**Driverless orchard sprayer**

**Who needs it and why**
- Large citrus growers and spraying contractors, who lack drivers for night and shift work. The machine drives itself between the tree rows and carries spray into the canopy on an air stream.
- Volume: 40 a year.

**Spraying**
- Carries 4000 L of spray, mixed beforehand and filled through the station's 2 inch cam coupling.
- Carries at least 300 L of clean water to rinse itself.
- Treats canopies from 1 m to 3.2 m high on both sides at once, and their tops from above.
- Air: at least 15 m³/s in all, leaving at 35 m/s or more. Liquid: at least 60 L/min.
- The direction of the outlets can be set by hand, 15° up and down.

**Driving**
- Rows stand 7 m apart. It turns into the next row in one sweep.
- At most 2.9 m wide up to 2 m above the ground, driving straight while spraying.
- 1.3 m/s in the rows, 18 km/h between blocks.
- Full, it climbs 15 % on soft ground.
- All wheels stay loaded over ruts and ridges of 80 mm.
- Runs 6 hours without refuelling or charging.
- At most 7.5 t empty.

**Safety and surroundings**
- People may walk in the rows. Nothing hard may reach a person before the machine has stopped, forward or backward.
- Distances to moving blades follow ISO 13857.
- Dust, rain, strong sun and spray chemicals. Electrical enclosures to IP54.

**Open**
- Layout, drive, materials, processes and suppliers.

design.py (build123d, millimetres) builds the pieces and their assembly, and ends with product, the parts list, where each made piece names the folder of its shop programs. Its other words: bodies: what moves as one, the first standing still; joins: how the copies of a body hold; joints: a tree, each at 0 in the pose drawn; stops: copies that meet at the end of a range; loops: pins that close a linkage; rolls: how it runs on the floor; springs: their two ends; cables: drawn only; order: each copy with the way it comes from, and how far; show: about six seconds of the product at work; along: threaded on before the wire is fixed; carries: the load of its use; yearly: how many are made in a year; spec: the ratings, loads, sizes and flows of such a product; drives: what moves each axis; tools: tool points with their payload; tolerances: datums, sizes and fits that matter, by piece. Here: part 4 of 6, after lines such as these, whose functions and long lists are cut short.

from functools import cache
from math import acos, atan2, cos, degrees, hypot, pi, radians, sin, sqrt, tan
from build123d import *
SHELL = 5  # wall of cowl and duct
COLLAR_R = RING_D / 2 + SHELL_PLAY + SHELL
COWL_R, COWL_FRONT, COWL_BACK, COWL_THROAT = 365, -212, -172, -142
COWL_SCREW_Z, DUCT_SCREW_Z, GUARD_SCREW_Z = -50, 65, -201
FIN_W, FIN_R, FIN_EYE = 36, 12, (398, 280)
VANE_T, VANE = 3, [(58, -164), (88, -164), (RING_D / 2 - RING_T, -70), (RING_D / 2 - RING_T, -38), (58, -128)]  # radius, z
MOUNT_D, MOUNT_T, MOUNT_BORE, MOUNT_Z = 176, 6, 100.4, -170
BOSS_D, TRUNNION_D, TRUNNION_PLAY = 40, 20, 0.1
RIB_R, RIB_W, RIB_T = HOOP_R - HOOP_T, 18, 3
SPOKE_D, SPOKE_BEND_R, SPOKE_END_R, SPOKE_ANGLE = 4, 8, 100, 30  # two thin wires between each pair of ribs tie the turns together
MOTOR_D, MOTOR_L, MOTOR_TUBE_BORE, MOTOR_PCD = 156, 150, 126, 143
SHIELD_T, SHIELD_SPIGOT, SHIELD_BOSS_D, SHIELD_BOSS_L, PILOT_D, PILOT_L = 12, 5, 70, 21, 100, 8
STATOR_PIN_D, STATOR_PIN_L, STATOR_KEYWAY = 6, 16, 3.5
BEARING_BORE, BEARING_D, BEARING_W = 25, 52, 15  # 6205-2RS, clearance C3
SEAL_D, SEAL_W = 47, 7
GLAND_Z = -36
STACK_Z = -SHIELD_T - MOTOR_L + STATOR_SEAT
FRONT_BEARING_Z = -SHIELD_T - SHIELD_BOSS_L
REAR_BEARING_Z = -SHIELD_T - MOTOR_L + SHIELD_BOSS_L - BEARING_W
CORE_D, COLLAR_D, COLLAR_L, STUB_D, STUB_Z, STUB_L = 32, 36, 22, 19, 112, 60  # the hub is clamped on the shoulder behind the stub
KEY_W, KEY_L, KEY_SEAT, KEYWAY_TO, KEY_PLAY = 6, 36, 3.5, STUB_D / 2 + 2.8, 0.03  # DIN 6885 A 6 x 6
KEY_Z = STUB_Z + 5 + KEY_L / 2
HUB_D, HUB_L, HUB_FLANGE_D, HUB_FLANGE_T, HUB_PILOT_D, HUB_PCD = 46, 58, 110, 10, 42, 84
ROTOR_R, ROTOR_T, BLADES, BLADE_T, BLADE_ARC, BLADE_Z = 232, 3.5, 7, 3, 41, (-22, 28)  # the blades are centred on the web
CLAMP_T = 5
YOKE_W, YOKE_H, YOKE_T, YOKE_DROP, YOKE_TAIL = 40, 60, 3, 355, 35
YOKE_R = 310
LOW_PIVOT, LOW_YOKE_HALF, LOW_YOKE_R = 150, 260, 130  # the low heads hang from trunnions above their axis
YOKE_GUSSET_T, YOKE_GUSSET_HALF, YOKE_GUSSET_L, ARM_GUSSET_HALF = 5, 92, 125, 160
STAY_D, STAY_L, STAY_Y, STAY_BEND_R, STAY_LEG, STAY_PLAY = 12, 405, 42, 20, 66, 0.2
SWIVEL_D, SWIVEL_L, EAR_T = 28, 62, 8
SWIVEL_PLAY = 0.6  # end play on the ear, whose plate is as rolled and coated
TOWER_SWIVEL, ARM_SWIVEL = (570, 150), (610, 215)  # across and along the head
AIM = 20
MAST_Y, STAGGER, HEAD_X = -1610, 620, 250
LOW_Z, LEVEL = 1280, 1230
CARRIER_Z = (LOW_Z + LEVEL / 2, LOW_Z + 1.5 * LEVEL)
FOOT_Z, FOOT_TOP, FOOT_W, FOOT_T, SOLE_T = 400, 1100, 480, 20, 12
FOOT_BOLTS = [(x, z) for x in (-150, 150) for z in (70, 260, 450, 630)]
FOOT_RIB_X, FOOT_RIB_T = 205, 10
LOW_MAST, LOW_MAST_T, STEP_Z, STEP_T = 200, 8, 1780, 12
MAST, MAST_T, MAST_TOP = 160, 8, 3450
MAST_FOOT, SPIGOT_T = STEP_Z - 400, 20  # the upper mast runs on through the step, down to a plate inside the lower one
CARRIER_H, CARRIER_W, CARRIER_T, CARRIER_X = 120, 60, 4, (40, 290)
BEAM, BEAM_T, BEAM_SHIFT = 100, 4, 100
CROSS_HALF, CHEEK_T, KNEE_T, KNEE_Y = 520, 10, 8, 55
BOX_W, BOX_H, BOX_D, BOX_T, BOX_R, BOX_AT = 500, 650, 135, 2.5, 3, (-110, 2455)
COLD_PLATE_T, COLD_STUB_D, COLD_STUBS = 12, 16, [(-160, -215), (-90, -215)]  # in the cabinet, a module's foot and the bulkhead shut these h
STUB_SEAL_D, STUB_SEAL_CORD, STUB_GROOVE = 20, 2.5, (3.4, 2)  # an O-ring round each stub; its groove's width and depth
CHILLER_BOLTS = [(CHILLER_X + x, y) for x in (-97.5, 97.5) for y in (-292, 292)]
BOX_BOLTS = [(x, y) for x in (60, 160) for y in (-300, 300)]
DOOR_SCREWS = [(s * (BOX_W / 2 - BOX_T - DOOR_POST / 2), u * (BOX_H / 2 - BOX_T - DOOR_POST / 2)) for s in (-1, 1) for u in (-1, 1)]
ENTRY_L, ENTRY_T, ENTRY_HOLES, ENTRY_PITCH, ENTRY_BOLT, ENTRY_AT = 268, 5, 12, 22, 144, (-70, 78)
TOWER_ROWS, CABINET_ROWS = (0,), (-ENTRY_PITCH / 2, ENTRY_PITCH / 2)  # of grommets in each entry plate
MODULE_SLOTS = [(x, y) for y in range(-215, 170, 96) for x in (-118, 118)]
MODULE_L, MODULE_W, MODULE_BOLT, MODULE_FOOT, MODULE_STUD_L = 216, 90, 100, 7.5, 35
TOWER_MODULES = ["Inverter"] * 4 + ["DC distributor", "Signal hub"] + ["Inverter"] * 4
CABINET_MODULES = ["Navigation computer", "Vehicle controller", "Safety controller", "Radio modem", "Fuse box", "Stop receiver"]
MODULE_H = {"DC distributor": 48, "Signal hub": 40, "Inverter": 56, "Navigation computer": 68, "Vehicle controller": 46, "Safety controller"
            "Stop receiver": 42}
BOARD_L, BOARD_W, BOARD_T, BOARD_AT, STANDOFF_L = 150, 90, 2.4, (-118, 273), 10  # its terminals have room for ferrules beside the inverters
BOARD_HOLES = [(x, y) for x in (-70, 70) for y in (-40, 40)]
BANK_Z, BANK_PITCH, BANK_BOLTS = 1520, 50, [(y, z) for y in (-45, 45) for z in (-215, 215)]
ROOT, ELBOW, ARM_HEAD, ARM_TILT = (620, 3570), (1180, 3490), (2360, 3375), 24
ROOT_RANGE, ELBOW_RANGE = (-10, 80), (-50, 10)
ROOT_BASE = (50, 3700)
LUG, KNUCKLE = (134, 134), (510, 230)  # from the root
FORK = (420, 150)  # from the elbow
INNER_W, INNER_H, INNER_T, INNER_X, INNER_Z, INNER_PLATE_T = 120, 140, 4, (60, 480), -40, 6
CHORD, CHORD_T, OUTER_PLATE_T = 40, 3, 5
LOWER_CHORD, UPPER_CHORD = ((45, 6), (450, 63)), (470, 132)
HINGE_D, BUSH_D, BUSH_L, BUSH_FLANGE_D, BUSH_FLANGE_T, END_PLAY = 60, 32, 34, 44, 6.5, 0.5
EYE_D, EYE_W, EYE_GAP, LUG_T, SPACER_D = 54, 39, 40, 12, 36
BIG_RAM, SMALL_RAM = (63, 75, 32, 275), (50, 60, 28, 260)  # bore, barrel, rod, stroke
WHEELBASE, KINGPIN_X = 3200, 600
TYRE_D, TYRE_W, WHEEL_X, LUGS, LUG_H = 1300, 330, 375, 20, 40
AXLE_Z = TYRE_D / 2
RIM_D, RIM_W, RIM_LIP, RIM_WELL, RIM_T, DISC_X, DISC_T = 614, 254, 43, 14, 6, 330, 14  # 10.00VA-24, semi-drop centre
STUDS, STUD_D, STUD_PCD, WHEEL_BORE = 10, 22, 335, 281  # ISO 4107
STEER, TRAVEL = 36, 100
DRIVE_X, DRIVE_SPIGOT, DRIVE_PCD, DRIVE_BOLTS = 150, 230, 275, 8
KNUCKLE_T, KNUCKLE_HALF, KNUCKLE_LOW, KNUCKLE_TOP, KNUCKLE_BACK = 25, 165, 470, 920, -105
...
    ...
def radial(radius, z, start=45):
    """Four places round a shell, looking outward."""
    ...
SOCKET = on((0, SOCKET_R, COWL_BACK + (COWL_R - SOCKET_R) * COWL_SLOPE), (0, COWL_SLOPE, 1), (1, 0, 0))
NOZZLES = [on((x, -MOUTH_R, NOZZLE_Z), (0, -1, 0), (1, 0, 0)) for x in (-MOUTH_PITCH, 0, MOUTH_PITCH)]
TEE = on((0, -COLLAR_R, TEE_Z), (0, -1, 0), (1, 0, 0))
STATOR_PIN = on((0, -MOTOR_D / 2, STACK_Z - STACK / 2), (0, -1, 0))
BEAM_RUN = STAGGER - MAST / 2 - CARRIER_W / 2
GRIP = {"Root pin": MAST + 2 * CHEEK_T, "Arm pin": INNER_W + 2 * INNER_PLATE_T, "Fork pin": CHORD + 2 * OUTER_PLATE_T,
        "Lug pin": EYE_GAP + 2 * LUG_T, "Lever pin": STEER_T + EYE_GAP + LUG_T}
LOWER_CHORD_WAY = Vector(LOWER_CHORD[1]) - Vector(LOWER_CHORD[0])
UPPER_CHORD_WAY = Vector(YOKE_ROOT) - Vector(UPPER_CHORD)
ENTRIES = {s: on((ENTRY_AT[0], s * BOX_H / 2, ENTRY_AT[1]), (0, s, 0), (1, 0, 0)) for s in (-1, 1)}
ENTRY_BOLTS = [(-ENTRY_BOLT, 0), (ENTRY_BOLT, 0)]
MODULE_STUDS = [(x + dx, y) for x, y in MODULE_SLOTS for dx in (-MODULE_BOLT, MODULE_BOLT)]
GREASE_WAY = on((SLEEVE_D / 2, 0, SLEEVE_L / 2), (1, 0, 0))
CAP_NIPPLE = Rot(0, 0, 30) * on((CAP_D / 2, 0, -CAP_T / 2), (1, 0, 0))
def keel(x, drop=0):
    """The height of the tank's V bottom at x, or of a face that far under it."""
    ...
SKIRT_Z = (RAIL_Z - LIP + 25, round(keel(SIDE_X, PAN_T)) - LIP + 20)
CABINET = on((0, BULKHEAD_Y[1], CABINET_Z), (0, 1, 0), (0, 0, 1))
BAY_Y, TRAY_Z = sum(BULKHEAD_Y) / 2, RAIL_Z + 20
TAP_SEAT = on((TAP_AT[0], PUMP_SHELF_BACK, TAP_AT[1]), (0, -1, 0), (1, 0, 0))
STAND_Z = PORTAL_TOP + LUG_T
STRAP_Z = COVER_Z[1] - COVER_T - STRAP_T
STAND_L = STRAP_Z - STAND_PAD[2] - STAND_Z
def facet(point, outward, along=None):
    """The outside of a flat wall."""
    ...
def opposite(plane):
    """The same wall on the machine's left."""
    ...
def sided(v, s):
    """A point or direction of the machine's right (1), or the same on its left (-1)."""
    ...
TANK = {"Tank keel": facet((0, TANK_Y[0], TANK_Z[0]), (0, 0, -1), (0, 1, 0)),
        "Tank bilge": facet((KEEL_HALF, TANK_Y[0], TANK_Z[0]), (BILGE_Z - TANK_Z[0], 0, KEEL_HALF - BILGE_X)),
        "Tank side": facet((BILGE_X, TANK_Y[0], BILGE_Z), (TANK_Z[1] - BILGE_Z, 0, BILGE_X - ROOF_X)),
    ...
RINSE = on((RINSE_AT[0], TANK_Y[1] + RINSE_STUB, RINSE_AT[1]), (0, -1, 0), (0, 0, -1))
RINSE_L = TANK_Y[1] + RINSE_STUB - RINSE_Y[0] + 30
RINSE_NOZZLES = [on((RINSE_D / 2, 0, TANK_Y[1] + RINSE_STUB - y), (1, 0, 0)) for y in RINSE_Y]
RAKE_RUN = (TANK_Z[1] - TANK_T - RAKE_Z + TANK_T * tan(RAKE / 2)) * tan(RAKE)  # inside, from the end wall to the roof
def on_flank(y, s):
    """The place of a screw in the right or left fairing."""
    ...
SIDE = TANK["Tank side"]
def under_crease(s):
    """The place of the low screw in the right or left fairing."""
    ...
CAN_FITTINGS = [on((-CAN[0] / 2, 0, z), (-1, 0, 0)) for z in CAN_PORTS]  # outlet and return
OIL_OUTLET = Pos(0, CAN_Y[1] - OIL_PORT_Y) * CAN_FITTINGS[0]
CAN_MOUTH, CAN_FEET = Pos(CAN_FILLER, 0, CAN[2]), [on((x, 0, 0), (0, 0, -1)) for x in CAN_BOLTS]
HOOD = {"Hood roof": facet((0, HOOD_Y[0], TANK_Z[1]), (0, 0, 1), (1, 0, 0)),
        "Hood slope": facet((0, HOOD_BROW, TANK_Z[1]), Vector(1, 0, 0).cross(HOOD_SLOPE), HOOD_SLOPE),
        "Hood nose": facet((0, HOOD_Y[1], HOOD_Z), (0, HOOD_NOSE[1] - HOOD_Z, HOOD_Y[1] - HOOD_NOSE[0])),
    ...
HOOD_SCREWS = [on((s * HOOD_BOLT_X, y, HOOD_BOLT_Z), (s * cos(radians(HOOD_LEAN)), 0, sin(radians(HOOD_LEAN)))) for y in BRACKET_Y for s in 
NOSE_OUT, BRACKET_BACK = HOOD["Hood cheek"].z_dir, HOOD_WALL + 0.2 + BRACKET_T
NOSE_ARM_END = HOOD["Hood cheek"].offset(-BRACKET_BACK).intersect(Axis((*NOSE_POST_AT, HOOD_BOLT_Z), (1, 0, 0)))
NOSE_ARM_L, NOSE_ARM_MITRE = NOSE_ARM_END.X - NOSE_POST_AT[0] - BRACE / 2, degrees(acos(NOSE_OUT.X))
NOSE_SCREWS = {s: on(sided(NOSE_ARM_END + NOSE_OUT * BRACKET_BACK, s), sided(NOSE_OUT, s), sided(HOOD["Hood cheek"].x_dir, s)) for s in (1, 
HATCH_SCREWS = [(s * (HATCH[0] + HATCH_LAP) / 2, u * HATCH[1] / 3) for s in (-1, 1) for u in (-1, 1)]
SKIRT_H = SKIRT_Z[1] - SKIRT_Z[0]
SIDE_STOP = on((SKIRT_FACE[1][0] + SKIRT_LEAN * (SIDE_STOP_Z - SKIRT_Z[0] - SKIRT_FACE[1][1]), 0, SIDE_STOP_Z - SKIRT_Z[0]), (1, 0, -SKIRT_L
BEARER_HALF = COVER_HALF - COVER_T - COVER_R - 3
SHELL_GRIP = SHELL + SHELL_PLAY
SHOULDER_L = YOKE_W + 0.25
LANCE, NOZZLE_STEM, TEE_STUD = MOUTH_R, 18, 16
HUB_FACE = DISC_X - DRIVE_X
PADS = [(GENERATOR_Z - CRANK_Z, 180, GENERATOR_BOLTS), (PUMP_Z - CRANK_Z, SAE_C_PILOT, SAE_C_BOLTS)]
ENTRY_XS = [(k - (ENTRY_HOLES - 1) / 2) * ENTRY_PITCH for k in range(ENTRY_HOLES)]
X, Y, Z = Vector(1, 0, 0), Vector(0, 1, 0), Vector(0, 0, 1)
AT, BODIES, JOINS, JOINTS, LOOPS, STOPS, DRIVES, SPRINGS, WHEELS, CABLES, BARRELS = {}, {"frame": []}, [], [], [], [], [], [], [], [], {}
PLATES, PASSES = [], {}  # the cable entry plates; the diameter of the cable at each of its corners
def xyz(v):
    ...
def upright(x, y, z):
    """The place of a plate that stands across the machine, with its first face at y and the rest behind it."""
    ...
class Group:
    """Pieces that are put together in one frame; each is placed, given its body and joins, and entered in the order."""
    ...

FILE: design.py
def motor(g, fan):
    """A fan motor; its frame's z = 0 is the mounting face."""
    rear = Pos(0, 0, -2 * SHIELD_T - MOTOR_L) * Rot(180, 0, 0)
    housing = g.put("Motor housing", Pos(0, 0, -SHIELD_T))
    stator = g.put("Stator", Pos(0, 0, STACK_Z), way=-Z, to=housing, by="press")
    g.put("Cable gland", on((0, MOTOR_D / 2, GLAND_Z), Y), travel=20)
    g.put("Stator pin", STATOR_PIN * Pos(0, 0, -STATOR_PIN_L), travel=20, to=housing, by="press")
    front = g.put("Front shield", Location(), travel=40)
    g.put("Wave spring", Pos(0, 0, FRONT_BEARING_Z + BEARING_W), way=-Z, travel=180)
    r = g.aside("rotor", body=fan)
    shaft = r.put("Motor shaft", Location())
    magnets = r.put("Magnet rotor", Pos(0, 0, STACK_Z), way=-Z, to=shaft, by="press")
    bearings = [r.unit(way, 160, ("Bearing inner ring", Pos(0, 0, z), fan), ("Bearing outer ring", Pos(0, 0, z), g.body)) for z, way in ((FRONT_BEARING_Z, Z), (REAR_BEARING_Z, -Z))]
    g.take(r, -Z, 300)
    JOINS.extend([inner, shaft, "press"] for inner, _ in bearings)
    g.put("Rear shield", rear, way=-Z, travel=40, to=bearings[1][1], by="press")
    g.put("Cap screw M6x30", *[rear * at for at in ring_of(4, MOTOR_PCD / 2, 0, 45)], travel=35)
    g.put("Shaft seal", Pos(0, 0, PILOT_L - SEAL_W), to=front, by="press")
    g.put("Key", on((STUB_D / 2 - KEY_SEAT, 0, KEY_Z), X, Z), travel=10, to=shaft, by="press", body=fan)
    return [stator, magnets]


def head(site, k, frame, parent, side, stay_side, plug_side, swivel_at, low=False):
    """A fan head in its yoke. side: where the yoke's back lies on the head's x; stay and motor plug lie on their sides of y."""
    body, fan, pivot = f"head {k}", f"fan {k}", Vector(side * LOW_PIVOT * low, 0, 0)
    g = Group(body, frame, body)
    mount = g.put("Motor mount", Pos(0, 0, MOUNT_Z))
    vanes = [g.put("Vane", Rot(0, 0, a) * upright(0, VANE_T / 2, 0), way=Z, to=mount) for a in range(0, 360, 90)]
    ring = g.put("Fan ring", Location(), travel=200)
    JOINS.extend([vane, ring, "weld"] for vane in vanes)
    half = (LOW_YOKE_HALF if low else YOKE_R) - YOKE_W / 2 - TRUNNION_PLAY
    g.put("Low trunnion boss" if low else "Trunnion boss", *[on(pivot + Y * s * half, Y * s, X * -side) for s in (-1, 1)], travel=30, to=ring)
    inlet = Rot(0, 0, 90 - 90 * plug_side)
    m = g.aside("motor", inlet * Pos(0, 0, MOUNT_Z))
    DRIVES.append({"joint": fan, "by": motor(m, fan), "rated": 14.6, "peak": 29, "speed": 21600})
    g.take(m, -Z, 150)
    g.put("Cap screw M6x30", *ring_of(4, MOTOR_PCD / 2, MOUNT_Z + MOUNT_T, 45), travel=35)
    disc = MOUNT_Z + STUB_Z + HUB_L
    g.put("Rotor hub", inlet * Pos(0, 0, disc - HUB_L), travel=250, body=fan)
    g.put("Fan rotor", Pos(0, 0, disc), travel=200, body=fan)
    g.put("Rotor clamp", Pos(0, 0, disc + ROTOR_T), body=fan)
    g.put("Cap screw M6x20", *ring_of(4, HUB_PCD / 2, disc + ROTOR_T + CLAMP_T, 45), travel=25, body=fan)
    g.put("Bolt M8x20", Pos(0, 0, disc + ROTOR_T + CLAMP_T), travel=30, body=fan)
    for z, way in ((COWL_SCREW_Z, -Z), (DUCT_SCREW_Z, Z)):
        g.put("Collar tape", Rot(0, 0, 45) * Pos(0, 0, z), way=way, travel=50, to=ring, by="glue")
    c = g.aside("cowl", inlet)
    c.put("Inlet cowl", Location())
    c.put("Motor plug", SOCKET * Rot(0, 0, 90 - 90 * side * plug_side), travel=25)
    c.put("Thin nut M20", SOCKET * on((0, 0, -SHELL - 0.1), -Z), travel=20)
    g.take(c, -Z, 350)
    g.put("Flange screw", *radial(COLLAR_R, COWL_SCREW_Z), travel=15)
    w = g.aside("guard", Rot(0, 0, -90 * side))
    hoop = w.put("Guard hoop", Location())
    inner = w.put("Inner guard rib", Rot(0, 0, 45) * upright(0, RIB_T / 2, 0), way=-Z, to=hoop)
    outer = w.put("Outer guard rib", Rot(0, 0, 135) * upright(0, RIB_T / 2, 0), way=-Z, to=(hoop, inner))
    spokes = w.put("Guard spoke", *[Rot(0, 0, 45 + a) for a in range(0, 360, SPOKE_ANGLE) if a % 90], way=-Z, travel=30, to=hoop)
    w.put("Guard wire", Rot(0, 0, 45), way=-Z, travel=250, to=(inner, outer, *spokes))  # resistance-welded at every crossing
    w.put("Hoop tape", Pos(0, 0, GUARD_SCREW_Z), travel=30, to=hoop, by="glue")
    g.take(w, -Z, 200)
    g.put("Flange screw", *radial(COWL_R, GUARD_SCREW_Z, 0), travel=15)
    site.take(g, Vector(g.way(-Z)), 130)
    f = Group(body, frame, body)
    f.steps = site.steps
    f.put("Shoulder screw", *[on(pivot + Y * s * (half + SHOULDER_L), Y * s) for s in (-1, 1)], travel=65)
    d = f.aside("duct")
    d.put("Finger duct", Location())
    d.put("Nozzle holder", *NOZZLES)
    d.put("Back nut", *[at * on((0, 0, -SHELL - 1.7), -Z) for at in NOZZLES], travel=LANCE + 10)
    d.put("Nozzle tip", *[at * on((0, 7, -LANCE), Y) for at in NOZZLES], travel=50)
    d.put("Hose tee", TEE, travel=20)
    d.put("Lock nut M8", TEE * on((0, 0, -SHELL - 0.15), -Z), travel=20)
    f.take(d, Z, 100)
    f.put("Flange screw", *radial(COLLAR_R, DUCT_SCREW_Z), travel=200)

    s = Group(f"stay {k}", frame, f"stay {k}")
    eye, swivel, out = Vector(side * FIN_EYE[0], 0, FIN_EYE[1]), Vector(side * swivel_at[0], 0, swivel_at[1]), Y * stay_side
    along = (swivel - eye).normalized()
    seat = on(swivel + out * EAR_T / 2, out, along)
    s.put("Stay swivel", seat, body=f"swivel {k}")
    rod = s.put("Stay rod", on(eye + out * STAY_Y, out, along), way=-along, travel=250)
    clamp = s.put("Bolt M8x25", seat * Pos(0, 0, STAY_Y - EAR_T / 2 + STAY_D / 2 + 25), travel=25, body=f"swivel {k}")
    f.take(s, out, 200 if low else 60, Vector(f.way(Z)) * 1000 if low else None)
    f.put("Lock nut M12", seat * on((0, 0, -EAR_T - SWIVEL_PLAY), -Z), travel=25, body=f"swivel {k}")
    f.joint(f"aim {k}", "hinge", parent, body, pivot, Y, (-AIM, AIM), holds_by=[clamp, rod])
    f.joint(fan, "hinge", body, fan, (0, 0, 0), -Z)  # the blades are right-handed
    f.joint(f"swivel {k}", "hinge", parent, f"swivel {k}", swivel, Y)
    length = (swivel - eye).length
    f.joint(f"stay {k}", "slide", f"swivel {k}", f"stay {k}", swivel, along, (round(length - STAY_L + SWIVEL_D / 2), round(length - 80)))
    LOOPS.append({"between": [f"stay {k}", body], "at": f.point(eye), "axis": f.way(Y)})
    return g, side, plug_side


def carrier(t, s, z, mast, levels):
    """A carrier with its yokes, welded to the mast; s: 1 to the right and behind, -1 to the left and ahead."""
    g = Group(f"carrier {s} {z}", Pos(0, MAST_Y, z) * Rot(0, 0, 90 - 90 * s))
    bar = g.put("Carrier head", on((CARRIER_X[0], -STAGGER, 0), X, Y))
    g.put("Carrier ear", upright(CARRIER_X[1], EAR_T / 2 - STAGGER, 0), way=X, to=bar)
    beam = g.put("Carrier beam", on((0, -MAST / 2, 0), (BEAM_SHIFT, -BEAM_RUN, 0), (BEAM_RUN, BEAM_SHIFT, 0)), way=Y, to=bar)
    for up in levels:
        post = g.put("Yoke post", on((HEAD_X, -STAGGER, up * CARRIER_H / 2), Z * up, X), to=bar)
        yoke = g.put("Yoke" if up > 0 else "Low yoke", on((HEAD_X, -STAGGER, up * LEVEL / 2 + LOW_PIVOT * (up < 0)), X, Z * -up), way=Z * up, to=post)
        g.put("Yoke gusset", on((HEAD_X + YOKE_H / 2, -STAGGER, up * (LEVEL / 2 - YOKE_DROP)), X, Y * up), travel=30, to=(post, yoke))
        if up > 0:
            g.put("Yoke cap", *[Pos(HEAD_X, u * YOKE_R - STAGGER, LEVEL / 2 + YOKE_TAIL) for u in (-1, 1)], travel=20, to=yoke)
    t.take(g, Y * -s, 200)
    JOINS.append([beam, mast, "weld"])


def bushed(g, boss, at, gap):
    """The two bushes of an arm's hinge, and its grease nipple."""
    g.put("Grease nipple", on(Vector(at) - Z * HINGE_D / 2, -Z), travel=20)
    g.put("Arm bush", *[on(Vector(at) + Y * s * (gap / 2 - BUSH_FLANGE_T - END_PLAY), Y * s) for s in (-1, 1)], travel=50, to=boss, by="press")


def arm(t, s, name, cheek, base):
    """An arm on the crosshead, between its cheeks and the cylinder's lugs, of which the rear ones are named; x runs outward."""
    g = Group(name, Pos(0, MAST_Y, 0) * Rot(0, 0, 90 - 90 * s))
    g.steps = t.steps
    inner, outer = f"{name} inner arm", f"{name} outer arm"
    flat = lambda origin, p=(0, 0): Vector(origin[0] + tuple(p)[0], 0, origin[1] + tuple(p)[1])
    root, elbow = flat(ROOT), flat(ELBOW)
    i = g.aside("inner", body=inner)
    core = i.put("Inner arm tube", on(flat(ROOT, (INNER_X[0], INNER_Z)), X, Y))
    plates = [i.put("Inner arm plate", upright(root.X, y, root.Z), way=Y * y, to=core) for y in (-INNER_W / 2, INNER_W / 2 + INNER_PLATE_T)]
    bushed(i, i.put("Root boss", on(root, Y, -Z), travel=180, to=plates), root, MAST)
    g.take(i, X, 200)
    g.pinned("Root pin", root, Y * -s, "frame", cheek)
    g.joint(f"{name} root", "hinge", "frame", inner, root, -Y, ROOT_RANGE)
    lug, knuckle, fork = flat(ROOT, LUG), flat(ROOT, KNUCKLE), flat(ELBOW, FORK)
    ram = g.ram("Cylinder", BIG_RAM, f"{name} root", flat(ROOT_BASE), lug, -Y, "frame", inner, Z)
    DRIVES.append({"joint": f"{name} root", "by": ram, "rated": 3500, "peak": 4000, "speed": 8, "brake": True})
    g.pinned("Lug pin", flat(ROOT_BASE), Y * -s, "frame", base)
    spacers = lambda at: g.put("Eye spacer", *[on(at + Y * u * (EYE_GAP / 2 + 0.1), Y * u) for u in (-1, 1)], way=Z, body=inner)
    spacers(lug)
    g.pinned("Arm pin", lug, Y * -s, inner, plates[s < 0])

    o = g.aside("outer", body=outer)
    chord = lambda start, way: on(flat(ELBOW, start), (way.X, 0, way.Y), (-way.Y, 0, way.X))
    upper = o.put("Upper chord", chord(UPPER_CHORD, UPPER_CHORD_WAY))
    o.put("Arm ear", upright(elbow.X, EAR_T / 2, elbow.Z), way=-Z, to=upper)
    first = o.put("Outer arm plate", upright(elbow.X, -CHORD / 2, elbow.Z), to=upper)
    lower = o.put("Lower chord", chord(LOWER_CHORD[0], LOWER_CHORD_WAY), way=Y, to=first)
    second = o.put("Outer arm plate", upright(elbow.X, CHORD / 2 + OUTER_PLATE_T, elbow.Z), way=Y, to=(upper, lower))
    boss = o.put("Elbow boss", on(elbow, Y, -Z), to=(first, second))
    tilt = Pos(flat(ARM_HEAD)) * Rot(0, 180 + ARM_TILT, 0)
    yoke = o.put("Yoke", tilt, way=-Plane(tilt).x_dir, to=upper)
    for turn, plate in ((0, second), (180, first)):
        o.put("Arm gusset", tilt * Rot(turn, 0, 0) * Pos(0, 0, -YOKE_GUSSET_T / 2), travel=60, to=(yoke, plate))
    bushed(o, boss, elbow, INNER_W)
    g.take(o, X, 200)
    g.pinned("Arm pin", elbow, Y * -s, inner, plates[s < 0])
    g.joint(f"{name} elbow", "hinge", inner, outer, elbow, -Y, ELBOW_RANGE)
    ram = g.ram("Elbow cylinder", SMALL_RAM, f"{name} elbow", fork, knuckle, Y, outer, inner, Z)
    DRIVES.append({"joint": f"{name} elbow", "by": ram, "rated": 2500, "peak": 3400, "speed": 8, "brake": True})  # load-holding valves
    g.pinned("Fork pin", fork, Y * -s, outer, (first, second)[s < 0])
    spacers(knuckle)
    g.pinned("Arm pin", knuckle, Y * -s, inner, plates[s < 0])
    return outer


def box(g, at, modules, way, cooled=False):
    """A box with its modules, a valve driver board, cable entries and door; a cold plate or the bulkhead cools its back."""
    b = g.aside(f"box {len(AT.get('Box', []))}", at)
    shell, rows = b.put("Box", Location()), TOWER_ROWS if cooled else CABINET_ROWS
    ends = {s: b.put("Box end" if cooled else "Cabinet end", upright(0, s * (BOX_H - BOX_T) / 2 + BOX_T / 2, 0), way=Y * s, travel=20, to=shell) for s in ENTRIES}
    for x, y in DOOR_SCREWS:
        b.put("Door post", Pos(x, y, BOX_D), travel=30, to=(shell, ends[1 if y > 0 else -1]))
    b.put("Standoff", *[Pos(BOARD_AT[0] + x, BOARD_AT[1] + y) for x, y in BOARD_HOLES], way=-Z, travel=20, to=shell, by="press")
    b.put("Clinch stud", *[Pos(*stud) for stud in MODULE_STUDS], way=-Z, travel=40, to=shell, by="press")
    for s, entry in ENTRIES.items():
        b.put("Clinch nut", *[entry * on((x, y, -BOX_T), -Z) for x, y in ENTRY_BOLTS], travel=10, to=ends[s], by="press")
    b.bolted("Valve driver board", Pos(*BOARD_AT, STANDOFF_L), BOARD_HOLES, "Cap screw M3x6", BOARD_T)
    if cooled:
        b.put("Stub seal", *[Pos(x, y, BOX_T + STUB_GROOVE[1] / 2) for x, y in COLD_STUBS], travel=20)
        b.put("Cold plate", Pos(0, 0, BOX_T), travel=200)
    slots = [Pos(*slot, BOX_T + COLD_PLATE_T * cooled) for slot in MODULE_SLOTS[:len(modules)]]
    for name, slot in zip(modules, slots):
        b.put(name, slot, travel=200)
    b.put("Lock nut M6", *[slot * Pos(x, 0, MODULE_FOOT) for slot in slots for x in (-MODULE_BOLT, MODULE_BOLT)], travel=30)
    for s, entry in ENTRIES.items():
        PLATES.append((b, s, rows, b.bolted("Cable entry" if cooled else "Cabinet entry", entry, ENTRY_BOLTS, "Cap screw M6x12", ENTRY_T, travel=30)))
    g.take(b, way, 700)
    g.put("Bolt M8x12", *[at * Pos(x, y, BOX_T) for x, y in BOX_BOLTS], travel=20)
    if cooled:
        g.put("Inverter cooler", at, way=-Plane(at).z_dir, travel=50)
    g.put("Cap screw M6x12", *[at * Pos(x, y, BOX_T) for x, y in CHILLER_BOLTS], travel=20)
    d = b.aside("door", on((0, 0, BOX_D + SHELL_GRIP), -Z, X))
    d.put("Door gasket", Pos(0, 0, BOX_T), travel=50, to=d.put("Box door", Location()), by="glue")
    g.take(d, Plane(at).z_dir, 50)
    g.put("Flange screw", *[at * Pos(x, y, BOX_D + SHELL_GRIP) for x, y in DOOR_SCREWS], travel=20)


TOWER_BOX = on((BOX_AT[0], MAST_Y - MAST / 2, BOX_AT[1]), -Y, X)
BANK = on((-LOW_MAST / 2, MAST_Y, BANK_Z), -X, Y)


def tower(main):
    t = Group("tower")
    face = MAST_Y + LOW_MAST / 2
    lower = t.put("Lower mast", Pos(0, MAST_Y, FOOT_Z))
    foot = t.put("Foot plate", upright(0, face + FOOT_T, FOOT_Z), way=Y, to=lower)
    sole = t.put("Mast sole", Pos(0, MAST_Y, FOOT_Z - SOLE_T), way=-Z, to=(lower, foot))
    t.put("Foot rib", *[on((s * FOOT_RIB_X + FOOT_RIB_T / 2, face, FOOT_Z), -X, -Y) for s in (-1, 1)], way=-Y, travel=250, to=(foot, sole))
    u = t.aside("upper mast", Pos(0, MAST_Y, 0))
    mast = u.put("Upper mast", Pos(0, 0, MAST_FOOT))
    step = u.put("Mast step", Pos(0, 0, STEP_Z), way=-Z, travel=450, to=mast)
    spigot = u.put("Mast spigot", Pos(0, 0, MAST_FOOT - SPIGOT_T), way=-Z, travel=30, to=mast)
    t.take(u, Z, 450)
    JOINS.extend([plate, lower, "weld"] for plate in (step, spigot))
    cross = t.put("Crosshead", on((-CROSS_HALF, MAST_Y, MAST_TOP + MAST / 2), X, Y), way=Z, to=mast)
    cheeks = {}
    for s in (1, -1):
        half = Pos(0, MAST_Y, 0) * Rot(0, 0, 90 - 90 * s)
        t.put("Mast knee", *[half * upright(MAST / 2, y + KNEE_T / 2, MAST_TOP) for y in (-KNEE_Y, KNEE_Y)], way=X * s - Z, to=(mast, cross))
        cheeks[s] = [t.put("Root cheek", half * upright(ROOT[0], y, ROOT[1]), way=Y * y * s, to=cross) for y in (-MAST / 2, MAST / 2 + CHEEK_T)]
    lugs = t.put("Cylinder lug", *[upright(0, MAST_Y + y, MAST_TOP + MAST) for y in (-EYE_GAP / 2, EYE_GAP / 2 + LUG_T)], way=Z, to=cross)
    for s in (1, -1):
        carrier(t, s, CARRIER_Z[0], mast, (1, -1))
        carrier(t, s, CARRIER_Z[1], mast, (1,))
    box(t, TOWER_BOX, TOWER_MODULES, -X, cooled=True)
    t.bolted("Spray valve bank", BANK, BANK_BOLTS)
    arms = {s: arm(t, s, name, cheeks[s][s < 0], lugs[0]) for s, name in ((1, "right"), (-1, "left"))}
    main.take(t, -Y, 300)
    main.put("Bolt M20x45", *[on((x, face, FOOT_Z + z), -Y) for x, z in FOOT_BOLTS], travel=60)
    heads = []
    for s in (1, -1):
        for level in range(3):
            low, at = level == 0, Pos(s * HEAD_X, MAST_Y - s * STAGGER, LOW_Z + level * LEVEL) * Rot(0, 90 * s, 0)
            heads.append(head(main, len(heads) + 1, at, "frame", -s if low else s, 1 if low else -1, s, TOWER_SWIVEL, low))
    for s in (1, -1):
        at = Pos(s * ARM_HEAD[0], MAST_Y, ARM_HEAD[1]) * Rot(0, 180 + s * ARM_TILT, 0)
        heads.append(head(main, len(heads) + 1, at, arms[s], s, -1, -1, ARM_SWIVEL))
    return heads


def portal(main, y, rails):
    """An axle's portal with its two sleeves: a closed box, braced fore and aft on both rails."""
    g = Group(f"portal {y}", Pos(0, y, 0))
    first = g.put("Portal plate", upright(0, -SLEEVE_D / 2, RAIL_TOP))
    sleeves = g.put("Strut sleeve", *[Rot(0, 0, a) * Pos(KINGPIN_X, 0, SLEEVE_Z) for a in (0, 180)], way=Y, to=first)
    floors = [g.put("Portal floor", Rot(0, 0, 90 - 90 * s) * Pos(KINGPIN_X, 0, WING_Z), way=X * -s, travel=60, to=(first, sleeve)) for s, sleeve in zip((1, -1), sleeves)]
    webs = [g.put("Portal web", on((s * WEB_X - PORTAL_T / 2, 0, RAIL_TOP), X, Y), way=Y, travel=200, to=(first, floor)) for s, floor in zip((1, -1), floors)]
    second = g.put("Portal plate", upright(0, SLEEVE_D / 2 + PORTAL_T, RAIL_TOP), way=Y, to=(*sleeves, *floors, *webs))
    gussets = [g.put("Portal gusset", *[on((s * WEB_X - u * PORTAL_T / 2, u * (SLEEVE_D / 2 + PORTAL_T), RAIL_TOP), X * u, Y * u) for s in (1, -1)], way=Y * u, to=plate)
               for u, plate in ((-1, first), (1, second))]
    cover = g.put("Portal cover", Pos(0, 0, PORTAL_TOP), to=(first, second, *sleeves, *webs))
    spacers = g.put("Portal spacer", *[on((0, s * SPACER_Y, STAND_Z + EYE_GAP / 2), X, Y) for s in (-1, 1)], way=Z, to=cover)
    lug = g.put("Portal lug", Pos(0, 0, STEER_Z), to=spacers)
    main.take(g, Z, 400)
    JOINS.extend([plate, rail, "weld"] for rail, *plates in zip(rails, *gussets) for plate in (first, second, *plates))
    return cover, [(sleeve, lug) for sleeve in sleeves]


def frame(main):
    rail = lambda s, **how: main.put("Rail", on((s * RAIL_X, RAIL_Y, RAIL_Z + RAIL_H / 2), Y, -X), **how)
    left = rail(-1)
    ties = main.put("Cross tie", *[on((-RAIL_IN, y, TIE_Z), X, Y) for y in TIE_Y], to=left)
    ties += main.put("Brace", *[on((-RAIL_IN, y, TIE_Z), (2 * RAIL_IN, BRACE_RUN, 0), (-BRACE_RUN, 2 * RAIL_IN, 0)) for y in BRACE_Y], way=X, to=left)
    rails = [rail(1, way=X, to=ties), left]
    tail = main.put("Tail plate", upright(0, RAIL_Y, FOOT_Z), to=rails)
    bumper = main.put("Bumper", on((-BUMPER_HALF, BUMPER_Y, RAIL_Z + RAIL_H / 2), X, Y), way=Y, to=rails)
    main.put("Bumper cap", *[on((s * BUMPER_HALF, BUMPER_Y, RAIL_Z + RAIL_H / 2), X * s, Y) for s in (1, -1)], to=bumper)
    portals = [portal(main, y, rails) for y in (0, WHEELBASE)]
    walls = main.put("Bulkhead", upright(0, BULKHEAD_Y[0] + BULKHEAD_T, RAIL_Z), upright(0, BULKHEAD_Y[1], RAIL_Z), way=Z, travel=300, to=rails)
    props = []
    for s, one in zip((1, -1), rails):
        main.put("Tail gusset", on((s * GUSSET_X - PORTAL_T / 2, RAIL_Y, RAIL_TOP), X, Y), way=Z, travel=350, to=(tail, one))
        props.append(main.put("Cradle gusset", on((s * RAIL_X - BULKHEAD_T / 2, BULKHEAD_Y[0], RAIL_TOP), X, Y), way=Z, travel=600, to=(one, walls[0])))
        main.put("Engine pad", *[Pos(s * RAIL_X, y, RAIL_TOP) for y in ENGINE_FEET], to=one)
        t = Group(f"side tray {s}", Pos(0, BAY_Y, 0) * Rot(0, 0, 90 - 90 * s))
        tray = t.put("Side tray", Pos(0, 0, TRAY_Z))
        t.put("Nut bar", on((SIDE_X - TRAY_T, 0, SKIRT_Z[0]), -X, Y), travel=10, to=tray)
        main.take(t, X * s, 600)
        JOINS.extend([tray, other, "weld"] for other in (one, *walls))
        stand = main.put("Cover stand", Pos(s * STAND_X, 0, STAND_Z), to=portals[0][0])
        main.put("Cover pad", Pos(s * STAND_X, 0, STAND_Z + STAND_L), travel=20, to=stand)
        for at, over in zip(SCANNERS[s], (bumper, one)):
            main.put("Scanner seat", at, travel=30, to=over)
        post = main.put("Hood post", Pos(s * NOSE_POST_AT[0], NOSE_POST_AT[1], HOOD_POST_Z), way=-Y, to=bumper)
        reach = main.put("Hood nose arm", on(sided(NOSE_ARM_END - X * NOSE_ARM_L, s), X * s, X * NOSE_OUT.X - NOSE_OUT), to=post)
        main.put("Hood bracket", NOSE_SCREWS[s] * Pos(0, 0, -BRACKET_BACK), travel=20, to=reach)
        for screw in HOOD_SCREWS[s < 0::2]:
            y, out = screw.position.Y, Plane(screw).z_dir
            post = main.put("Hood post", Pos(s * (RAIL_OUT + BRACE / 2), y, HOOD_POST_Z), way=X * s, to=one)
            reach = main.put("Hood arm", on((s * (RAIL_OUT + BRACE), y, HOOD_BOLT_Z), X * s, -Z), to=post)
            main.put("Hood bracket", on(screw.position - out * BRACKET_BACK, out, Y), travel=20, to=reach)
        main.put("Hood bracket", on((s * RAIL_OUT, *PANEL_TAB_AT), X * -s, Y), travel=20, to=post)
    p = Group("tank pan")
    pan = p.put("Tank pan", Pos(0, PAN_Y[0], TANK_Z[0]))
    p.put("Nut bar", *[on((s * (SIDE_X - PAN_T), BAY_Y, SKIRT_Z[1]), X * -s, Y) for s in (1, -1)], travel=10, to=pan)
    main.take(p, Z, 120)
    JOINS.extend([pan, wall, "weld"] for wall in walls + props)
    main.put("Deck", Pos(0, sum(DECK_Y) / 2, RAIL_TOP), to=rails)
    main.put("Pump shelf", Pos(*PUMP_AT, PUMP_SHELF_Z), way=X, to=rails[0])
    return portals[0][1] + portals[1][1]

def corner(main, name, s, y, sleeve, lug):
    """A steered, sprung and driven wheel; the left corners are the right ones turned half round."""
    g = Group(name, Pos(s * KINGPIN_X, y, 0) * Rot(0, 0, 90 - 90 * s))
    g.steps = main.steps
    steer, strut, wheel, top = f"{name} steering", f"{name} strut", f"{name} wheel", SLEEVE_Z + SLEEVE_L
    g.put("Guide bush", Pos(0, 0, top), on((0, 0, SLEEVE_Z + WIPER_L), -Z), to=sleeve, by="press")
    g.put("Grease nipple", Pos(0, 0, SLEEVE_Z) * GREASE_WAY, travel=20)
    g.put("Wiper", Pos(0, 0, SLEEVE_Z), way=-Z, travel=20, to=sleeve, by="press")
    g.put("Lower dust seal", Pos(0, 0, STEER_Z - V_RING), travel=60, to=sleeve, by="press")
    p = g.aside("steering plate", body=steer)
    plate = p.put("Steering plate", Pos(0, 0, STEER_Z))
    block = p.put("Lever block", Pos(BLOCK_AT[0], LEVER + BLOCK_AT[1], STEER_Z - EYE_GAP), way=-Z, to=plate)
    p.put("Lever strap", Pos(0, LEVER, PORTAL_TOP), way=-Z, to=block)
    thrust = p.put("Thrust bush", Pos(0, 0, STEER_Z + STEER_T), to=plate, by="press")
    p.put("Upper dust seal", Pos(0, 0, STEER_Z + STEER_T), travel=20, to=thrust, by="press")
    p.put("Guide column", *[Pos(*c, STEER_Z + STEER_T - COLUMN_SINK) for c in COLUMNS])
    p.put("Bolt M20x55", *[on((*c, STEER_Z), -Z) for c in COLUMNS], travel=60)
    g.take(p, Z, 100)
    c = g.aside("cap", Pos(0, 0, top + CAP_T))
    cap = c.put("Sleeve cap", Location())
    c.put("Wiper", Pos(0, 0, -WIPER_L), travel=20, to=cap, by="press")
    c.put("Grease nipple", CAP_NIPPLE, travel=20)
    g.take(c, Z, 450)
    g.put("Countersunk screw", *ring_of(6, CAP_PCD / 2, top + CAP_T), travel=45)
    eye_z = STEER_Z - EYE_GAP / 2
    ram = g.ram("Cylinder", BIG_RAM, steer, (*STEER_BASE, eye_z), (0, LEVER, eye_z), Z, "frame", steer, Y, Z * 700)
    g.pinned("Lug pin", (*STEER_BASE, eye_z), Z, "frame", lug)
    g.pinned("Lever pin", (0, LEVER, PORTAL_TOP + GRIP["Lever pin"] / 2), Z, steer, plate)
    g.joint(steer, "hinge", "frame", steer, (0, 0, STEER_Z), Z, (-STEER, STEER))
    DRIVES.append({"joint": steer, "by": ram, "rated": 5000, "peak": 6000, "speed": 20, "brake": True})  # load-holding valves

    k = g.aside("knuckle", body=strut)
    face = k.put("Knuckle plate", on((DRIVE_X - KNUCKLE_T, 0, AXLE_Z), X, Y))
    shelves = k.put("Knuckle shelf", *[Pos(0, 0, z) for z in SHELF_Z], way=-X, to=face)
    middle = Pos(0, 0, STRUT_FOOT + KNUCKLE_BOSS_L / 2)
    boss = k.put("Knuckle boss", middle, travel=150, to=shelves)
    for u in (-KNUCKLE_HALF, KNUCKLE_HALF + SIDE_T):
        k.put("Knuckle side", upright(0, u, AXLE_Z), way=Y * u, to=(face, *shelves))
    shaft = k.put("Strut shaft", Pos(0, 0, STRUT_FOOT), travel=150, to=boss, by="press")
    k.put("Spring pin", middle * on((KNUCKLE_BOSS_D / 2, 0, 0), -X), travel=180, to=boss, by="press")
    k.put("Seat dowel", *ring_of(4, DOWEL_PCD / 2, SEAT_Z + PLATE_T - DOWEL_L), travel=30, to=shaft, by="press")
    buffer = k.put("Buffer", Pos(0, 0, KNUCKLE_TOP), travel=700, to=boss, by="glue")
    drive = on((DRIVE_X, 0, AXLE_Z), X, Y)
    DRIVES.append({"joint": wheel, "by": k.unit(X, 300, ("Hub drive case", drive, strut), ("Hub drive hub", drive, wheel)), "rated": 6500, "peak": 9000, "speed": 516, "brake": True})
    k.put("Bolt M16x50", *[drive * at for at in ring_of(DRIVE_BOLTS, DRIVE_PCD / 2, -KNUCKLE_T, 22.5, -Z)], travel=55)
    k.put("Motor guard", Pos(0, 0, SKID_Z[0]), way=-Z, travel=200)
    k.put("Bolt M10x16", *[on((x, u * (KNUCKLE_HALF + SIDE_T + SKID_T + 0.2), z), Y * u) for u in (-1, 1) for x, z in SKID_BOLTS], travel=30)
    g.take(k, -Z, 600)
    e = g.aside("seat", body=strut)
    seat = e.put("Spring seat", Pos(0, 0, SEAT_Z))
    e.put("Column bush", *[Pos(*c, SEAT_Z + PLATE_T) for c in COLUMNS], to=seat, by="press")
    rebound = e.put("Rebound buffer", Pos(0, 0, SEAT_Z - REBOUND_T), way=-Z, travel=40, to=seat, by="glue")
    g.take(e, Z, 350)
    g.put("Bolt M16x50", *ring_of(4, STRUT_PCD / 2, SEAT_Z + PLATE_T, 45), travel=55, body=strut)
    _, spring = g.unit(Z, 340, ("Air spring piston", Pos(0, 0, SEAT_Z + PLATE_T), strut), ("Air spring", Pos(0, 0, SEAT_Z + PLATE_T), steer))
    g.put("Countersunk screw", *[on((x, y, SEAT_Z), -Z) for x, y in PISTON_SCREWS], travel=45, body=strut)
    SPRINGS.append({"copy": spring, "from": [strut, g.point((PISTON_D / 2, 0, SEAT_Z + PLATE_T))], "to": [steer, g.point((PISTON_D / 2, 0, CROWN_Z))]})
    damper = Pos(DAMPER_X, 0, SEAT_Z + PLATE_T)
    g.unit(Z, 220, ("Damper barrel", damper, strut), ("Damper rod", damper * Pos(0, 0, SPRING_H), steer))
    g.put("Bolt M8x20", *[damper * Pos(x, y, FOOT_PAD) for x, y in DAMPER_BOLTS], travel=25, body=strut)
    g.put("Spring crown", Pos(0, 0, CROWN_Z), body=steer)
    g.put("Thin nut M30", Pos(0, 0, CROWN_Z + PLATE_T), travel=35, body=steer)
    g.put("Lock nut M12", Pos(DAMPER_X, 0, CROWN_Z + PLATE_T), travel=25, body=steer)
    g.put("Bolt M20x55", *[Pos(*c, CROWN_Z + PLATE_T) for c in COLUMNS], travel=60, body=steer)
    g.joint(strut, "slide", steer, strut, (0, 0, SLEEVE_Z), Z, (-TRAVEL, TRAVEL))
    STOPS.extend([{"joint": strut, "at": TRAVEL, "between": [buffer, sleeve]}, {"joint": strut, "at": -TRAVEL, "between": [rebound, cap]}])
    _, tyre = g.unit(X, 400, ("Rim", on((WHEEL_X, 0, AXLE_Z), X, Y), wheel), ("Tyre", on((WHEEL_X, 0, AXLE_Z), X * -s, Y * s), wheel))
    g.put("Wheel nut", *[drive * at for at in ring_of(STUDS, STUD_PCD / 2, HUB_FACE + DISC_T)], travel=40, body=wheel)
    g.joint(wheel, "hinge", strut, wheel, (WHEEL_X, 0, AXLE_Z), X * -s)
    WHEELS.append([wheel, tyre])
    return g


BUMPER_Y = NOSE_Y + BUMPER_W / 2
GRILLE_Y = PANEL_Y[1] + GRILLE_D - 40
LIDAR = on((0, GRILLE_Y, LIDAR_Z), Y, X)
SCANNERS = {s: (on((s * SCANNER_X, BUMPER_Y, RAIL_Z - SEAT_DROP), -Z, Y), on((s * RAIL_X, REAR_SCANNER_Y, RAIL_Z - SEAT_DROP), -Z, X)) for s in (1, -1)}
ENGINE = Pos(0, FLYWHEEL_Y, CRANK_Z)
GEARBOX = on((0, FLYWHEEL_Y, CRANK_Z), -Y, X)
GENERATOR, TANDEM = [GEARBOX * Pos(0, y, GEARBOX_L) for y, _, _ in PADS]
FILTER = Pos(0, TIE_Y[0], TIE_Z + TIE_H / 2)
RESERVOIR = on((0, BULKHEAD_Y[0] + BULKHEAD_T, CABINET_Z + BOX_BOLTS[0][0]), Y, Z)


def power_pack(main):
    feet = [(s * RAIL_X, y) for s in (-1, 1) for y in ENGINE_FEET]
    main.put("Isolator", *[Pos(*foot, FOOT_LEVEL - ISOLATOR_H) for foot in feet], travel=20)
    g = Group("power pack")
    g.put("Engine", ENGINE)
    g.bolted("Splitter gearbox", GEARBOX, SAE3_BOLTS, "Bolt M10x25", 14)
    g.bolted("Generator", GENERATOR, GENERATOR_BOLTS, "Bolt M12x25", 12)
    for name, (x, y) in TOP_UNITS.items():
        g.bolted(name, ENGINE * Pos(x, y, ENGINE_TOP), [(0, -TOP_BOLT), (0, TOP_BOLT)], "Bolt M8x20")
    main.take(g, Z, 1000)
    main.put("Bolt M12x25", *[Pos(*foot, FOOT_LEVEL + 12) for foot in feet], travel=30)
    main.put("Tandem pump", TANDEM, travel=720, then=Z * 900)
    for s in (1, -1):
        main.put("Bolt M12x25", *[TANDEM * Pos(x, y, 12) for x, y in SAE_C_BOLTS if s * x > 0], travel=30, then=X * s * 110)
    main.bolted("Auxiliary pump", TANDEM * Pos(0, 0, TANDEM_L), SAE_A_BOLTS, "Bolt M12x25", 12, travel=30)
    main.bolted("Cooling pack", Pos(0, BUMPER_Y, RAIL_TOP), COOLER_BOLTS, way=Y, travel=300)
    box(main, CABINET, CABINET_MODULES, X)
    for name, (x, y, half) in DECK_UNITS.items():
        main.bolted(name, Pos(x, y, RAIL_TOP + DECK_T), [(-half, 0), (half, 0)])


def wet_parts(main):
    main.bolted("Suction filter", FILTER, [(-TIE_BOLT, 0), (TIE_BOLT, 0)])
    main.bolted("Fill coupling", Pos(-RAIL_X, FILL_Y, RAIL_TOP), FEET)
    main.put("Air reservoir", RESERVOIR, travel=50)
    main.put("Bolt M8x16", *[RESERVOIR * Pos(0, y, FOOT_PAD) for _, y in BOX_BOLTS[:2]], travel=300, then=X * 1400)
    main.bolted("Drain tap", Pos(*PUMP_AT, PUMP_SHELF_Z) * TAP_SEAT, TAP_BOLTS, travel=50)
    main.bolted("Splash flap", on((RAIL_OUT + FLAP_W / 2 + 5, FLAP_Y, PUMP_SHELF_Z - 100), Y, -X), [(-40, 0), (40, 0)], pad=FLAP_T, travel=50)
    g = Group("spray tank")
    floor = g.put("Tank keel", TANK["Tank keel"].location)
    g.put("Keel boss", *[on((x, y, TANK_Z[0] + TANK_T), -Z) for x, y in TANK_BOLTS], way=Z, to=floor)
    bilges = g.pair("Tank bilge", TANK, TANK_T, floor)
    baffles = g.put("Tank baffle", *[facet((0, y, BAFFLE_WAY_Z), Y).location for y in BAFFLE_Y], way=Z, to=bilges)
    sides = g.pair("Tank side", TANK, TANK_T, baffles)
    JOINS.extend([side, bilge, "weld"] for side, bilge in zip(sides, bilges))
    ends = g.put("Tank end", TANK["Tank end"].location, TANK["Tank front"].location, to=(floor, *bilges, *sides))
    front = g.put("Tank front", TANK["Tank front"].location, to=(ends[1], *sides))
    pipe = g.put("Rinse pipe", RINSE, way=Y, travel=RINSE_L + 60, to=(front, *baffles))
    g.put("Rinse pipe cap", RINSE * Pos(0, 0, RINSE_L), travel=20, to=pipe)
    g.put("Rinse nozzle", *[RINSE * at for at in RINSE_NOZZLES], travel=120, then=Vector(450, 0, 600), to=pipe)
    ribs, roof_pads = [], []
    for end, y, way, run, walls in (("Front", TANK_Y[1] - TANK_T, -Y, 0, (ends[1], front)), ("Rear", TANK_Y[0] + TANK_T, Y, RAKE_RUN, ends[:1])):
        for s, bottom in zip((0, 1, -1), (floor, *bilges)):
            x, up = s * WALL_RIB_X, Z.rotate(Axis.Y, -s * KEEL_SLOPE)
            low = g.put("Rib pad", on((x, y, max(TANK_Z[0] + TANK_T, keel(abs(x), -TANK_T))), up, way.cross(up)), way=Z, travel=1600, to=bottom)
            ribs.append(g.put(f"{end} {'side' if s else 'tank'} rib", on((x - way.Y * TANK_T / 2, y, 0), X * way.Y, way), way=Z, travel=1600, to=walls))
            JOINS.append([low, ribs[-1], "weld"])
            roof_pads.append(g.put("Rib pad", on((x, y + run, TANK_Z[1] - 2 * TANK_T), Z, way.cross(Z)), to=ribs[-1]))
    rake = g.put("Tank rake", TANK["Tank rake"].location, to=(ends[0], *sides, *ribs[3:]))
    roof = g.put("Tank roof", TANK["Tank roof"].location, to=(front, rake, *sides))
    JOINS.extend([pad, roof, "weld"] for pad in roof_pads)
    for s, side in zip((1, -1), sides):
        g.put("Fairing post", *[on_flank(y, s) * Pos(0, 0, -FAIRING_T - 0.1) for y in (BADGE_AT[0], FAIRING_BOLT_Y)], to=side)
        g.put("Low fairing post", under_crease(s) * Pos(0, 0, -FAIRING_T - 0.1), to=side)
    g.put("Sump fitting", on((0, SUMP_Y, TANK_Z[0]), -Z), travel=30, to=floor)
    g.put("Agitator", on((*AGITATOR_AT, TANK_Z[0]), -Z, -X), travel=100, to=floor)
    g.put("Level sensor", on((*LEVEL_AT, TANK_Z[0]), -Z), travel=30, to=floor)
    g.put("Tank lid", Pos(0, LID_Y, TANK_Z[1]), travel=30, to=roof)
    for s, name, side in ((1, "Right fairing", SIDE), (-1, "Left fairing", opposite(SIDE))):
        fairing = g.put(name, side.location, travel=200)
        posts = [at * Pos(0, 0, -FAIRING_T - 0.1) for at in (on_flank(BADGE_AT[0], s), on_flank(FAIRING_BOLT_Y, s), under_crease(s))]
        g.put("Fairing ring", *posts, travel=30)
        g.put("Side bezel", on_flank(BADGE_AT[0], s), travel=30, to=fairing, by="glue")  # acrylic adhesive
        for at, (sleeve, length) in zip(posts, [("Bezel sleeve", BEZEL_SLEEVE_L)] + [("Fairing sleeve", FAIRING_SLEEVE_L)] * 2):
            g.put(sleeve, at, travel=30)
            g.bolted("Washer M12", at * Pos(0, 0, length), [(0, 0)], "Bolt M12x25", FAIRING_WASHER[2], travel=30)
    main.take(g, Z, 600)
    main.put("Bolt M12x25", *[on((x, y, TANK_Z[0] - PAN_T), -Z) for x, y in TANK_BOLTS], travel=30)
    for s in (1, -1):
        for y in CAN_Y:
            at = Pos(s * CAN_X, y, TRAY_Z) * Rot(0, 0, 90 - 90 * s)
            c = Group(f"service tank {s} {y}", at)
            if s < 0 and y == CAN_Y[1]:
                body = c.put("Oil tank", Location())
                c.put("Keel boss", *[foot * Pos(0, 0, -OIL_T) for foot in CAN_FEET], way=Z, travel=40, to=body)
                ends = [c.put("Oil tank end", upright(0, u * (CAN[1] - OIL_T) / 2 + OIL_T / 2, 0), way=Y * u, travel=20, to=body) for u in (-1, 1)]
                c.put("Oil tank side", on((CAN[0] / 2 - OIL_T, 0, CAN[2] / 2), X, Y), travel=20, to=(body, *ends))
                fittings = {"Oil outlet": [OIL_OUTLET], "Oil return": CAN_FITTINGS[1:], "Oil filler": [CAN_MOUTH]}
            else:
                body = c.put("Service tank", Location())
                fittings = {"Tank insert": CAN_FEET, "Suction fitting" if y == CAN_Y[0] else "Fuel outlet": CAN_FITTINGS[:1], "Hose fitting": CAN_FITTINGS[1:], "Filler cap": [CAN_MOUTH]}
            for name, places in fittings.items():
                c.put(name, *places, travel=30, to=body)
            main.take(c, X * s, 650)
            main.put("Bolt M12x25", *[at * on((x, 0, -TRAY_T), -Z) for x in CAN_BOLTS], travel=30)


def stud_fitting(g, name, at, wall):
    g.put(name, at, travel=30)
    g.put("Thin nut M16", at * on((0, 0, -wall), -Z), travel=20)


def covers(main):
    for s in (1, -1):
        at = Pos(s * SIDE_X, BAY_Y, SKIRT_Z[0]) * Rot(0, 0, 90 - 90 * s)
        k = Group(f"skirt {s}", at)
        k.put("Side skirt", Location())
        stud_fitting(k, "Side stop button", SIDE_STOP, SKIRT_T)
        main.take(k, X * s, 120)
        main.put("Bolt M8x16", *[at * on((SKIRT_T, y - BAY_Y, z), X) for y in SKIRT_BOLTS for z in (0, SKIRT_H)], travel=20)
        main.put("Engine panel", on((s * (RAIL_OUT + PANEL_T / 2) - PANEL_T / 2, 0, 0), X, Y), way=(X * s + 2 * Z).normalized(), travel=110, then=Y * 1200)
        main.put("Bolt M8x12", *[on((s * (RAIL_OUT + PANEL_T), *hole), X * s) for hole in (*[(y, RAIL_TOP - 40) for y in PANEL_BOLTS], PANEL_TAB_AT)], travel=20)
    g = Group("grille")
    g.put("Grille", Pos(0, GRILLE_Y, sum(GRILLE_BOLTS) / 2))
    g.bolted("Obstacle lidar", LIDAR, LIDAR_BOLTS, "Bolt M8x25", travel=30)
    g.put("Lock nut M8", *[LIDAR * on((x, y, -GRILLE_T), -Z) for x, y in LIDAR_BOLTS], travel=20)
    main.take(g, Y, 120)
    screws = [on((s * (RAIL_OUT + PANEL_T), PANEL_Y[1] - 20, z), X * s) for s in (1, -1) for z in GRILLE_BOLTS]
    main.put("Bolt M8x20", *screws, travel=25)
    main.put("Lock nut M8", *[at * on((0, 0, -PANEL_T - GRILLE_T), -Z) for at in screws], travel=20)
    for s in (1, -1):
        for at in SCANNERS[s]:
            main.bolted("Laser scanner", at, FEET, travel=100)
        main.bolted("Stop button", Pos(s * STOP_X, BUMPER_Y, RAIL_TOP), FEET)
    front = lambda z, x: on((0, BUMPER_Y + BUMPER_W / 2, z), Y, x)
    main.bolted("Safety edge", front(EDGE_Z, -X), [(x, 0) for x in EDGE_BOLTS])
    main.bolted("Laser scanner", front(CANOPY_SCANNER_Z, Z), FEET)  # it sweeps across the rows and measures the trees
    c = Group("strut cover")
    bearers = [on((-BEARER_HALF, y, COVER_Z[1] - COVER_T - BEARER / 2), X, Y) for y in BEARER_Y]
    rear = c.put("Cover bearer", bearers[0])
    straps = c.put("Cover strap", *[Pos(s * STAND_X, 0, STRAP_Z) for s in (-1, 1)], way=Y, travel=20, to=rear)
    ahead = c.put("Cover bearer", bearers[1], way=Y, travel=20, to=straps)
    c.put("Strut cover", Pos(0, 0, COVER_Z[1]), travel=500, to=(rear, ahead))  # stitch welds
    for s in (1, -1):
        for x in LAMP_X:
            stud_fitting(c, "Tail lamp", on((s * x, COVER_Y[0], LAMP_Z), -Y), COVER_T)
        stud_fitting(c, "Rear stop button", on((s * REAR_STOP_AT[0], COVER_Y[0], REAR_STOP_AT[1]), -Y), COVER_T)
    main.take(c, Z, 1100)
    main.put("Bolt M8x20", *[Pos(s * STAND_X, y, COVER_Z[1]) for s in (-1, 1) for y in STAND_BOLTS], travel=25)
    h = Group("hood")
    roof = h.put("Hood roof", HOOD["Hood roof"].location)
    shoulders = h.pair("Hood shoulder", HOOD, HOOD_WALL, roof)
    slopes = h.pair("Hood slope", HOOD, HOOD_WALL, roof)
    sides = h.pair("Hood side", HOOD, HOOD_WALL)
    cheeks = h.pair("Hood cheek", HOOD, HOOD_WALL)
    h.put("Hood nose", HOOD["Hood nose"].location, to=(*slopes, *cheeks))
    JOINS.extend([a, b, "weld"] for pairs in ((shoulders, slopes), (shoulders, sides), (sides, cheeks), (shoulders, cheeks), (slopes, cheeks), (slopes[:1], slopes[1:])) for a, b in zip(*pairs))
    for s, wall, cheek in zip((1, -1), (HOOD["Hood cheek"], opposite(HOOD["Hood cheek"])), cheeks):
        hatch = wall.location * Pos(s * HATCH_AT[0], HATCH_AT[1])
        h.put("Clinch nut", *[hatch * on((x, y, -HOOD_WALL), -Z) for x, y in HATCH_SCREWS], travel=10, to=cheek, by="press")
        h.bolted("Hood hatch", hatch, HATCH_SCREWS, "Button screw", HOOD_WALL, travel=30)
    for name, places in ROOF_FITTINGS.items():
        for x, y in places:
            stud_fitting(h, name, Pos(x, y, TANK_Z[1]), HOOD_WALL)
    main.take(h, Z, 1500)
    main.put("Bolt M8x12", *HOOD_SCREWS, *NOSE_SCREWS.values(), travel=20)


MACHINE = Group("machine")
SLEEVES = frame(MACHINE)
CORNERS = [corner(MACHINE, f"{axle} {side}", s, y, *SLEEVES[2 * (y > 0) + (s < 0)]) for axle, y in (("rear", 0), ("front", WHEELBASE)) for side, s in (("right", 1), ("left", -1))]
power_pack(MACHINE)
wet_parts(MACHINE)
covers(MACHINE)
HEADS = tower(MACHINE)
MACHINE.bolted("Spray pump", Pos(*PUMP_AT, PUMP_SHELF_Z), PUMP_BOLTS, "Bolt M10x20", 10)


def cable(d, *way, bend=0):
    """A cable or hose through corners, which are rounded; a name among them is the body that carries those that follow."""
    body, corners, through = "frame", [], []
    for item in way:
        if isinstance(item, str):
            body = item
        else:
            corners.append((body, Vector(item)))
    runs = [b - a for (_, a), (_, b) in zip(corners, corners[1:])]
    PASSES.update({tuple(xyz(p)): d for _, p in corners})
    for k, (body, p) in enumerate(corners):
        a, b = runs[max(k - 1, 0)], runs[min(k, len(runs) - 1)]
        cut = (a != b) * min(max(3 * d, (bend or 4 * d) * tan(radians(a.get_angle(b) / 2))), a.length * (0.9 if k == 1 else 0.5), b.length * (0.9 if k == len(runs) - 1 else 0.5))
        for q, run in ((p - a.normalized() * cut, a), (p + b.normalized() * cut, b)):
            if through and through[-1][0] != body and (q - Vector(through[-1][1])).length < 2 * d:
                through.pop()  # both bends hang free between the two bodies
            elif not through or (q - Vector(through[-1][1])).length > 1:
                through.append([body, [round(c, 1) for c in q], xyz(run.normalized())])
    CABLES.append({"d": d, "finish": "black rubber", "through": through})


def within(frame, *points):
    return [(frame * Pos(p)).position for p in points]


SOCKET_ROW = {"Safety controller": 12}


def socket(modules, name, k, copy=0):
    """The k-th socket of a module: they count along its lower row, and then along its upper one."""
    x, y = [slot for slot, module in zip(MODULE_SLOTS, modules) if module == name][copy]
    row = SOCKET_ROW.get(name, 10)
    return x + 150 * ((k % row + 0.5) / row - 0.5), y + 36 * (k // row) - 18, BOX_T + COLD_PLATE_T * (modules is TOWER_MODULES) + MODULE_H[name] + 10


def in_tower(name, k, copy=0):
    return socket(TOWER_MODULES, name, k, copy)


LOOM_Z, ENTRY_RUN = BOX_D - 16, 30


def patch(frame, d, p, q):
    """A cable from socket to socket within a box."""
    cable(d, *within(frame, p, (*p[:2], LOOM_Z), (*q[:2], LOOM_Z), q))


def out_of(frame, start, side, hole, y=0):
    """From a socket in a box, through a grommet of its lower (-1) or upper entry."""
    (x0, y0, z0), x, z, wall = start, ENTRY_AT[0] + ENTRY_XS[hole], ENTRY_AT[1] + y, side * BOX_H / 2
    over = [(x0, y0, LOOM_Z), (x, wall - side * 85, LOOM_Z)] if abs(wall - y0) > 120 else [(x0, y0, z + 4)] * (z0 < z - 20) or [(x0, y0, LOOM_Z)]
    return within(frame, start, *over, (x, wall - side * ENTRY_RUN, z), (x, wall + side * 55, z))


def grommets():
    """Each hole of an entry plate gets the grommet for the cable that passes it."""
    for b, side, rows, plate in PLATES:
        holes = {}
        for x, y in [(ENTRY_AT[0] + x, ENTRY_AT[1] + y) for x in ENTRY_XS for y in rows]:
            holes.setdefault(PASSES.get(tuple(b.point((x, side * (BOX_H / 2 - ENTRY_RUN), y)))), []).append(on((x, side * BOX_H / 2, y), Y * side))
        for d, places in holes.items():
            b.put(f"Grommet {d} mm" if d else "Blind grommet", *places, travel=15, to=plate, by="press")


BOARD_SUPPLY, BOARD_BUS, BOARD_OUTPUTS = [(BOARD_AT[0] + x, BOARD_AT[1] + y, STANDOFF_L + BOARD_T) for x, y in ((-69, -24), (-69, 26), (0, -39))]  # J1, J3, J11 to J18
LANE_Z, UPPER_LANE_Z, DROP_Y = 668, 694, DECK_Y[1] + 30
PORTS = iter([(-185 + 12.5 * i, z, DROP_Y + dy) for z, dy in ((812, 0), (850, 25), (831, 45)) for i in range(12)])
GROMMETS = {s: iter([(hole, y) for y in CABINET_ROWS for hole in range(ENTRY_HOLES)]) for s in (1, -1)}
FREE_SOCKETS = {name: iter(range(2 * SOCKET_ROW.get(name, 10))) for name in CABINET_MODULES + ["Signal hub"]}
UNDER_CABINET_Z = (RAIL_TOP + CABINET_Z - BOX_W / 2) / 2


def next_socket(name):
    return socket(CABINET_MODULES if name in CABINET_MODULES else TOWER_MODULES, name, next(FREE_SOCKETS[name]))


def from_block(x, z, y):
    """From the next port of the valve block down between the rails, into the lane (x, z) that leads to y."""
    u, high, drop = next(PORTS)
    face = DECK_UNITS["Valve block"][1] + 100
    return [(u, face, high), (u, drop, high), (u, drop, z), (x, drop + (160 if y > drop else -400), z)]


def from_cabinet(source, s, x=None, z=UPPER_LANE_Z):
    """From the cabinet's end in under its bottom, which leaves its door free, and down into the lane (x, z) or forward to the deck."""
    hole, dy = next(GROMMETS[s])
    way = out_of(CABINET, next_socket(source) if source else BOARD_OUTPUTS, s, hole, dy)
    y = BULKHEAD_Y[1] + ENTRY_AT[1] + 5 * (hole - 3) + dy / 2
    way += [(way[-1].X + s * 2 * hole, y, UNDER_CABINET_Z)]
    return way + ([(s * 190, y, UNDER_CABINET_Z), (s * 190, TANK_Y[1] + 25, UNDER_CABINET_Z)] if x is None else [(x, y, UNDER_CABINET_Z), (x, y, z)])
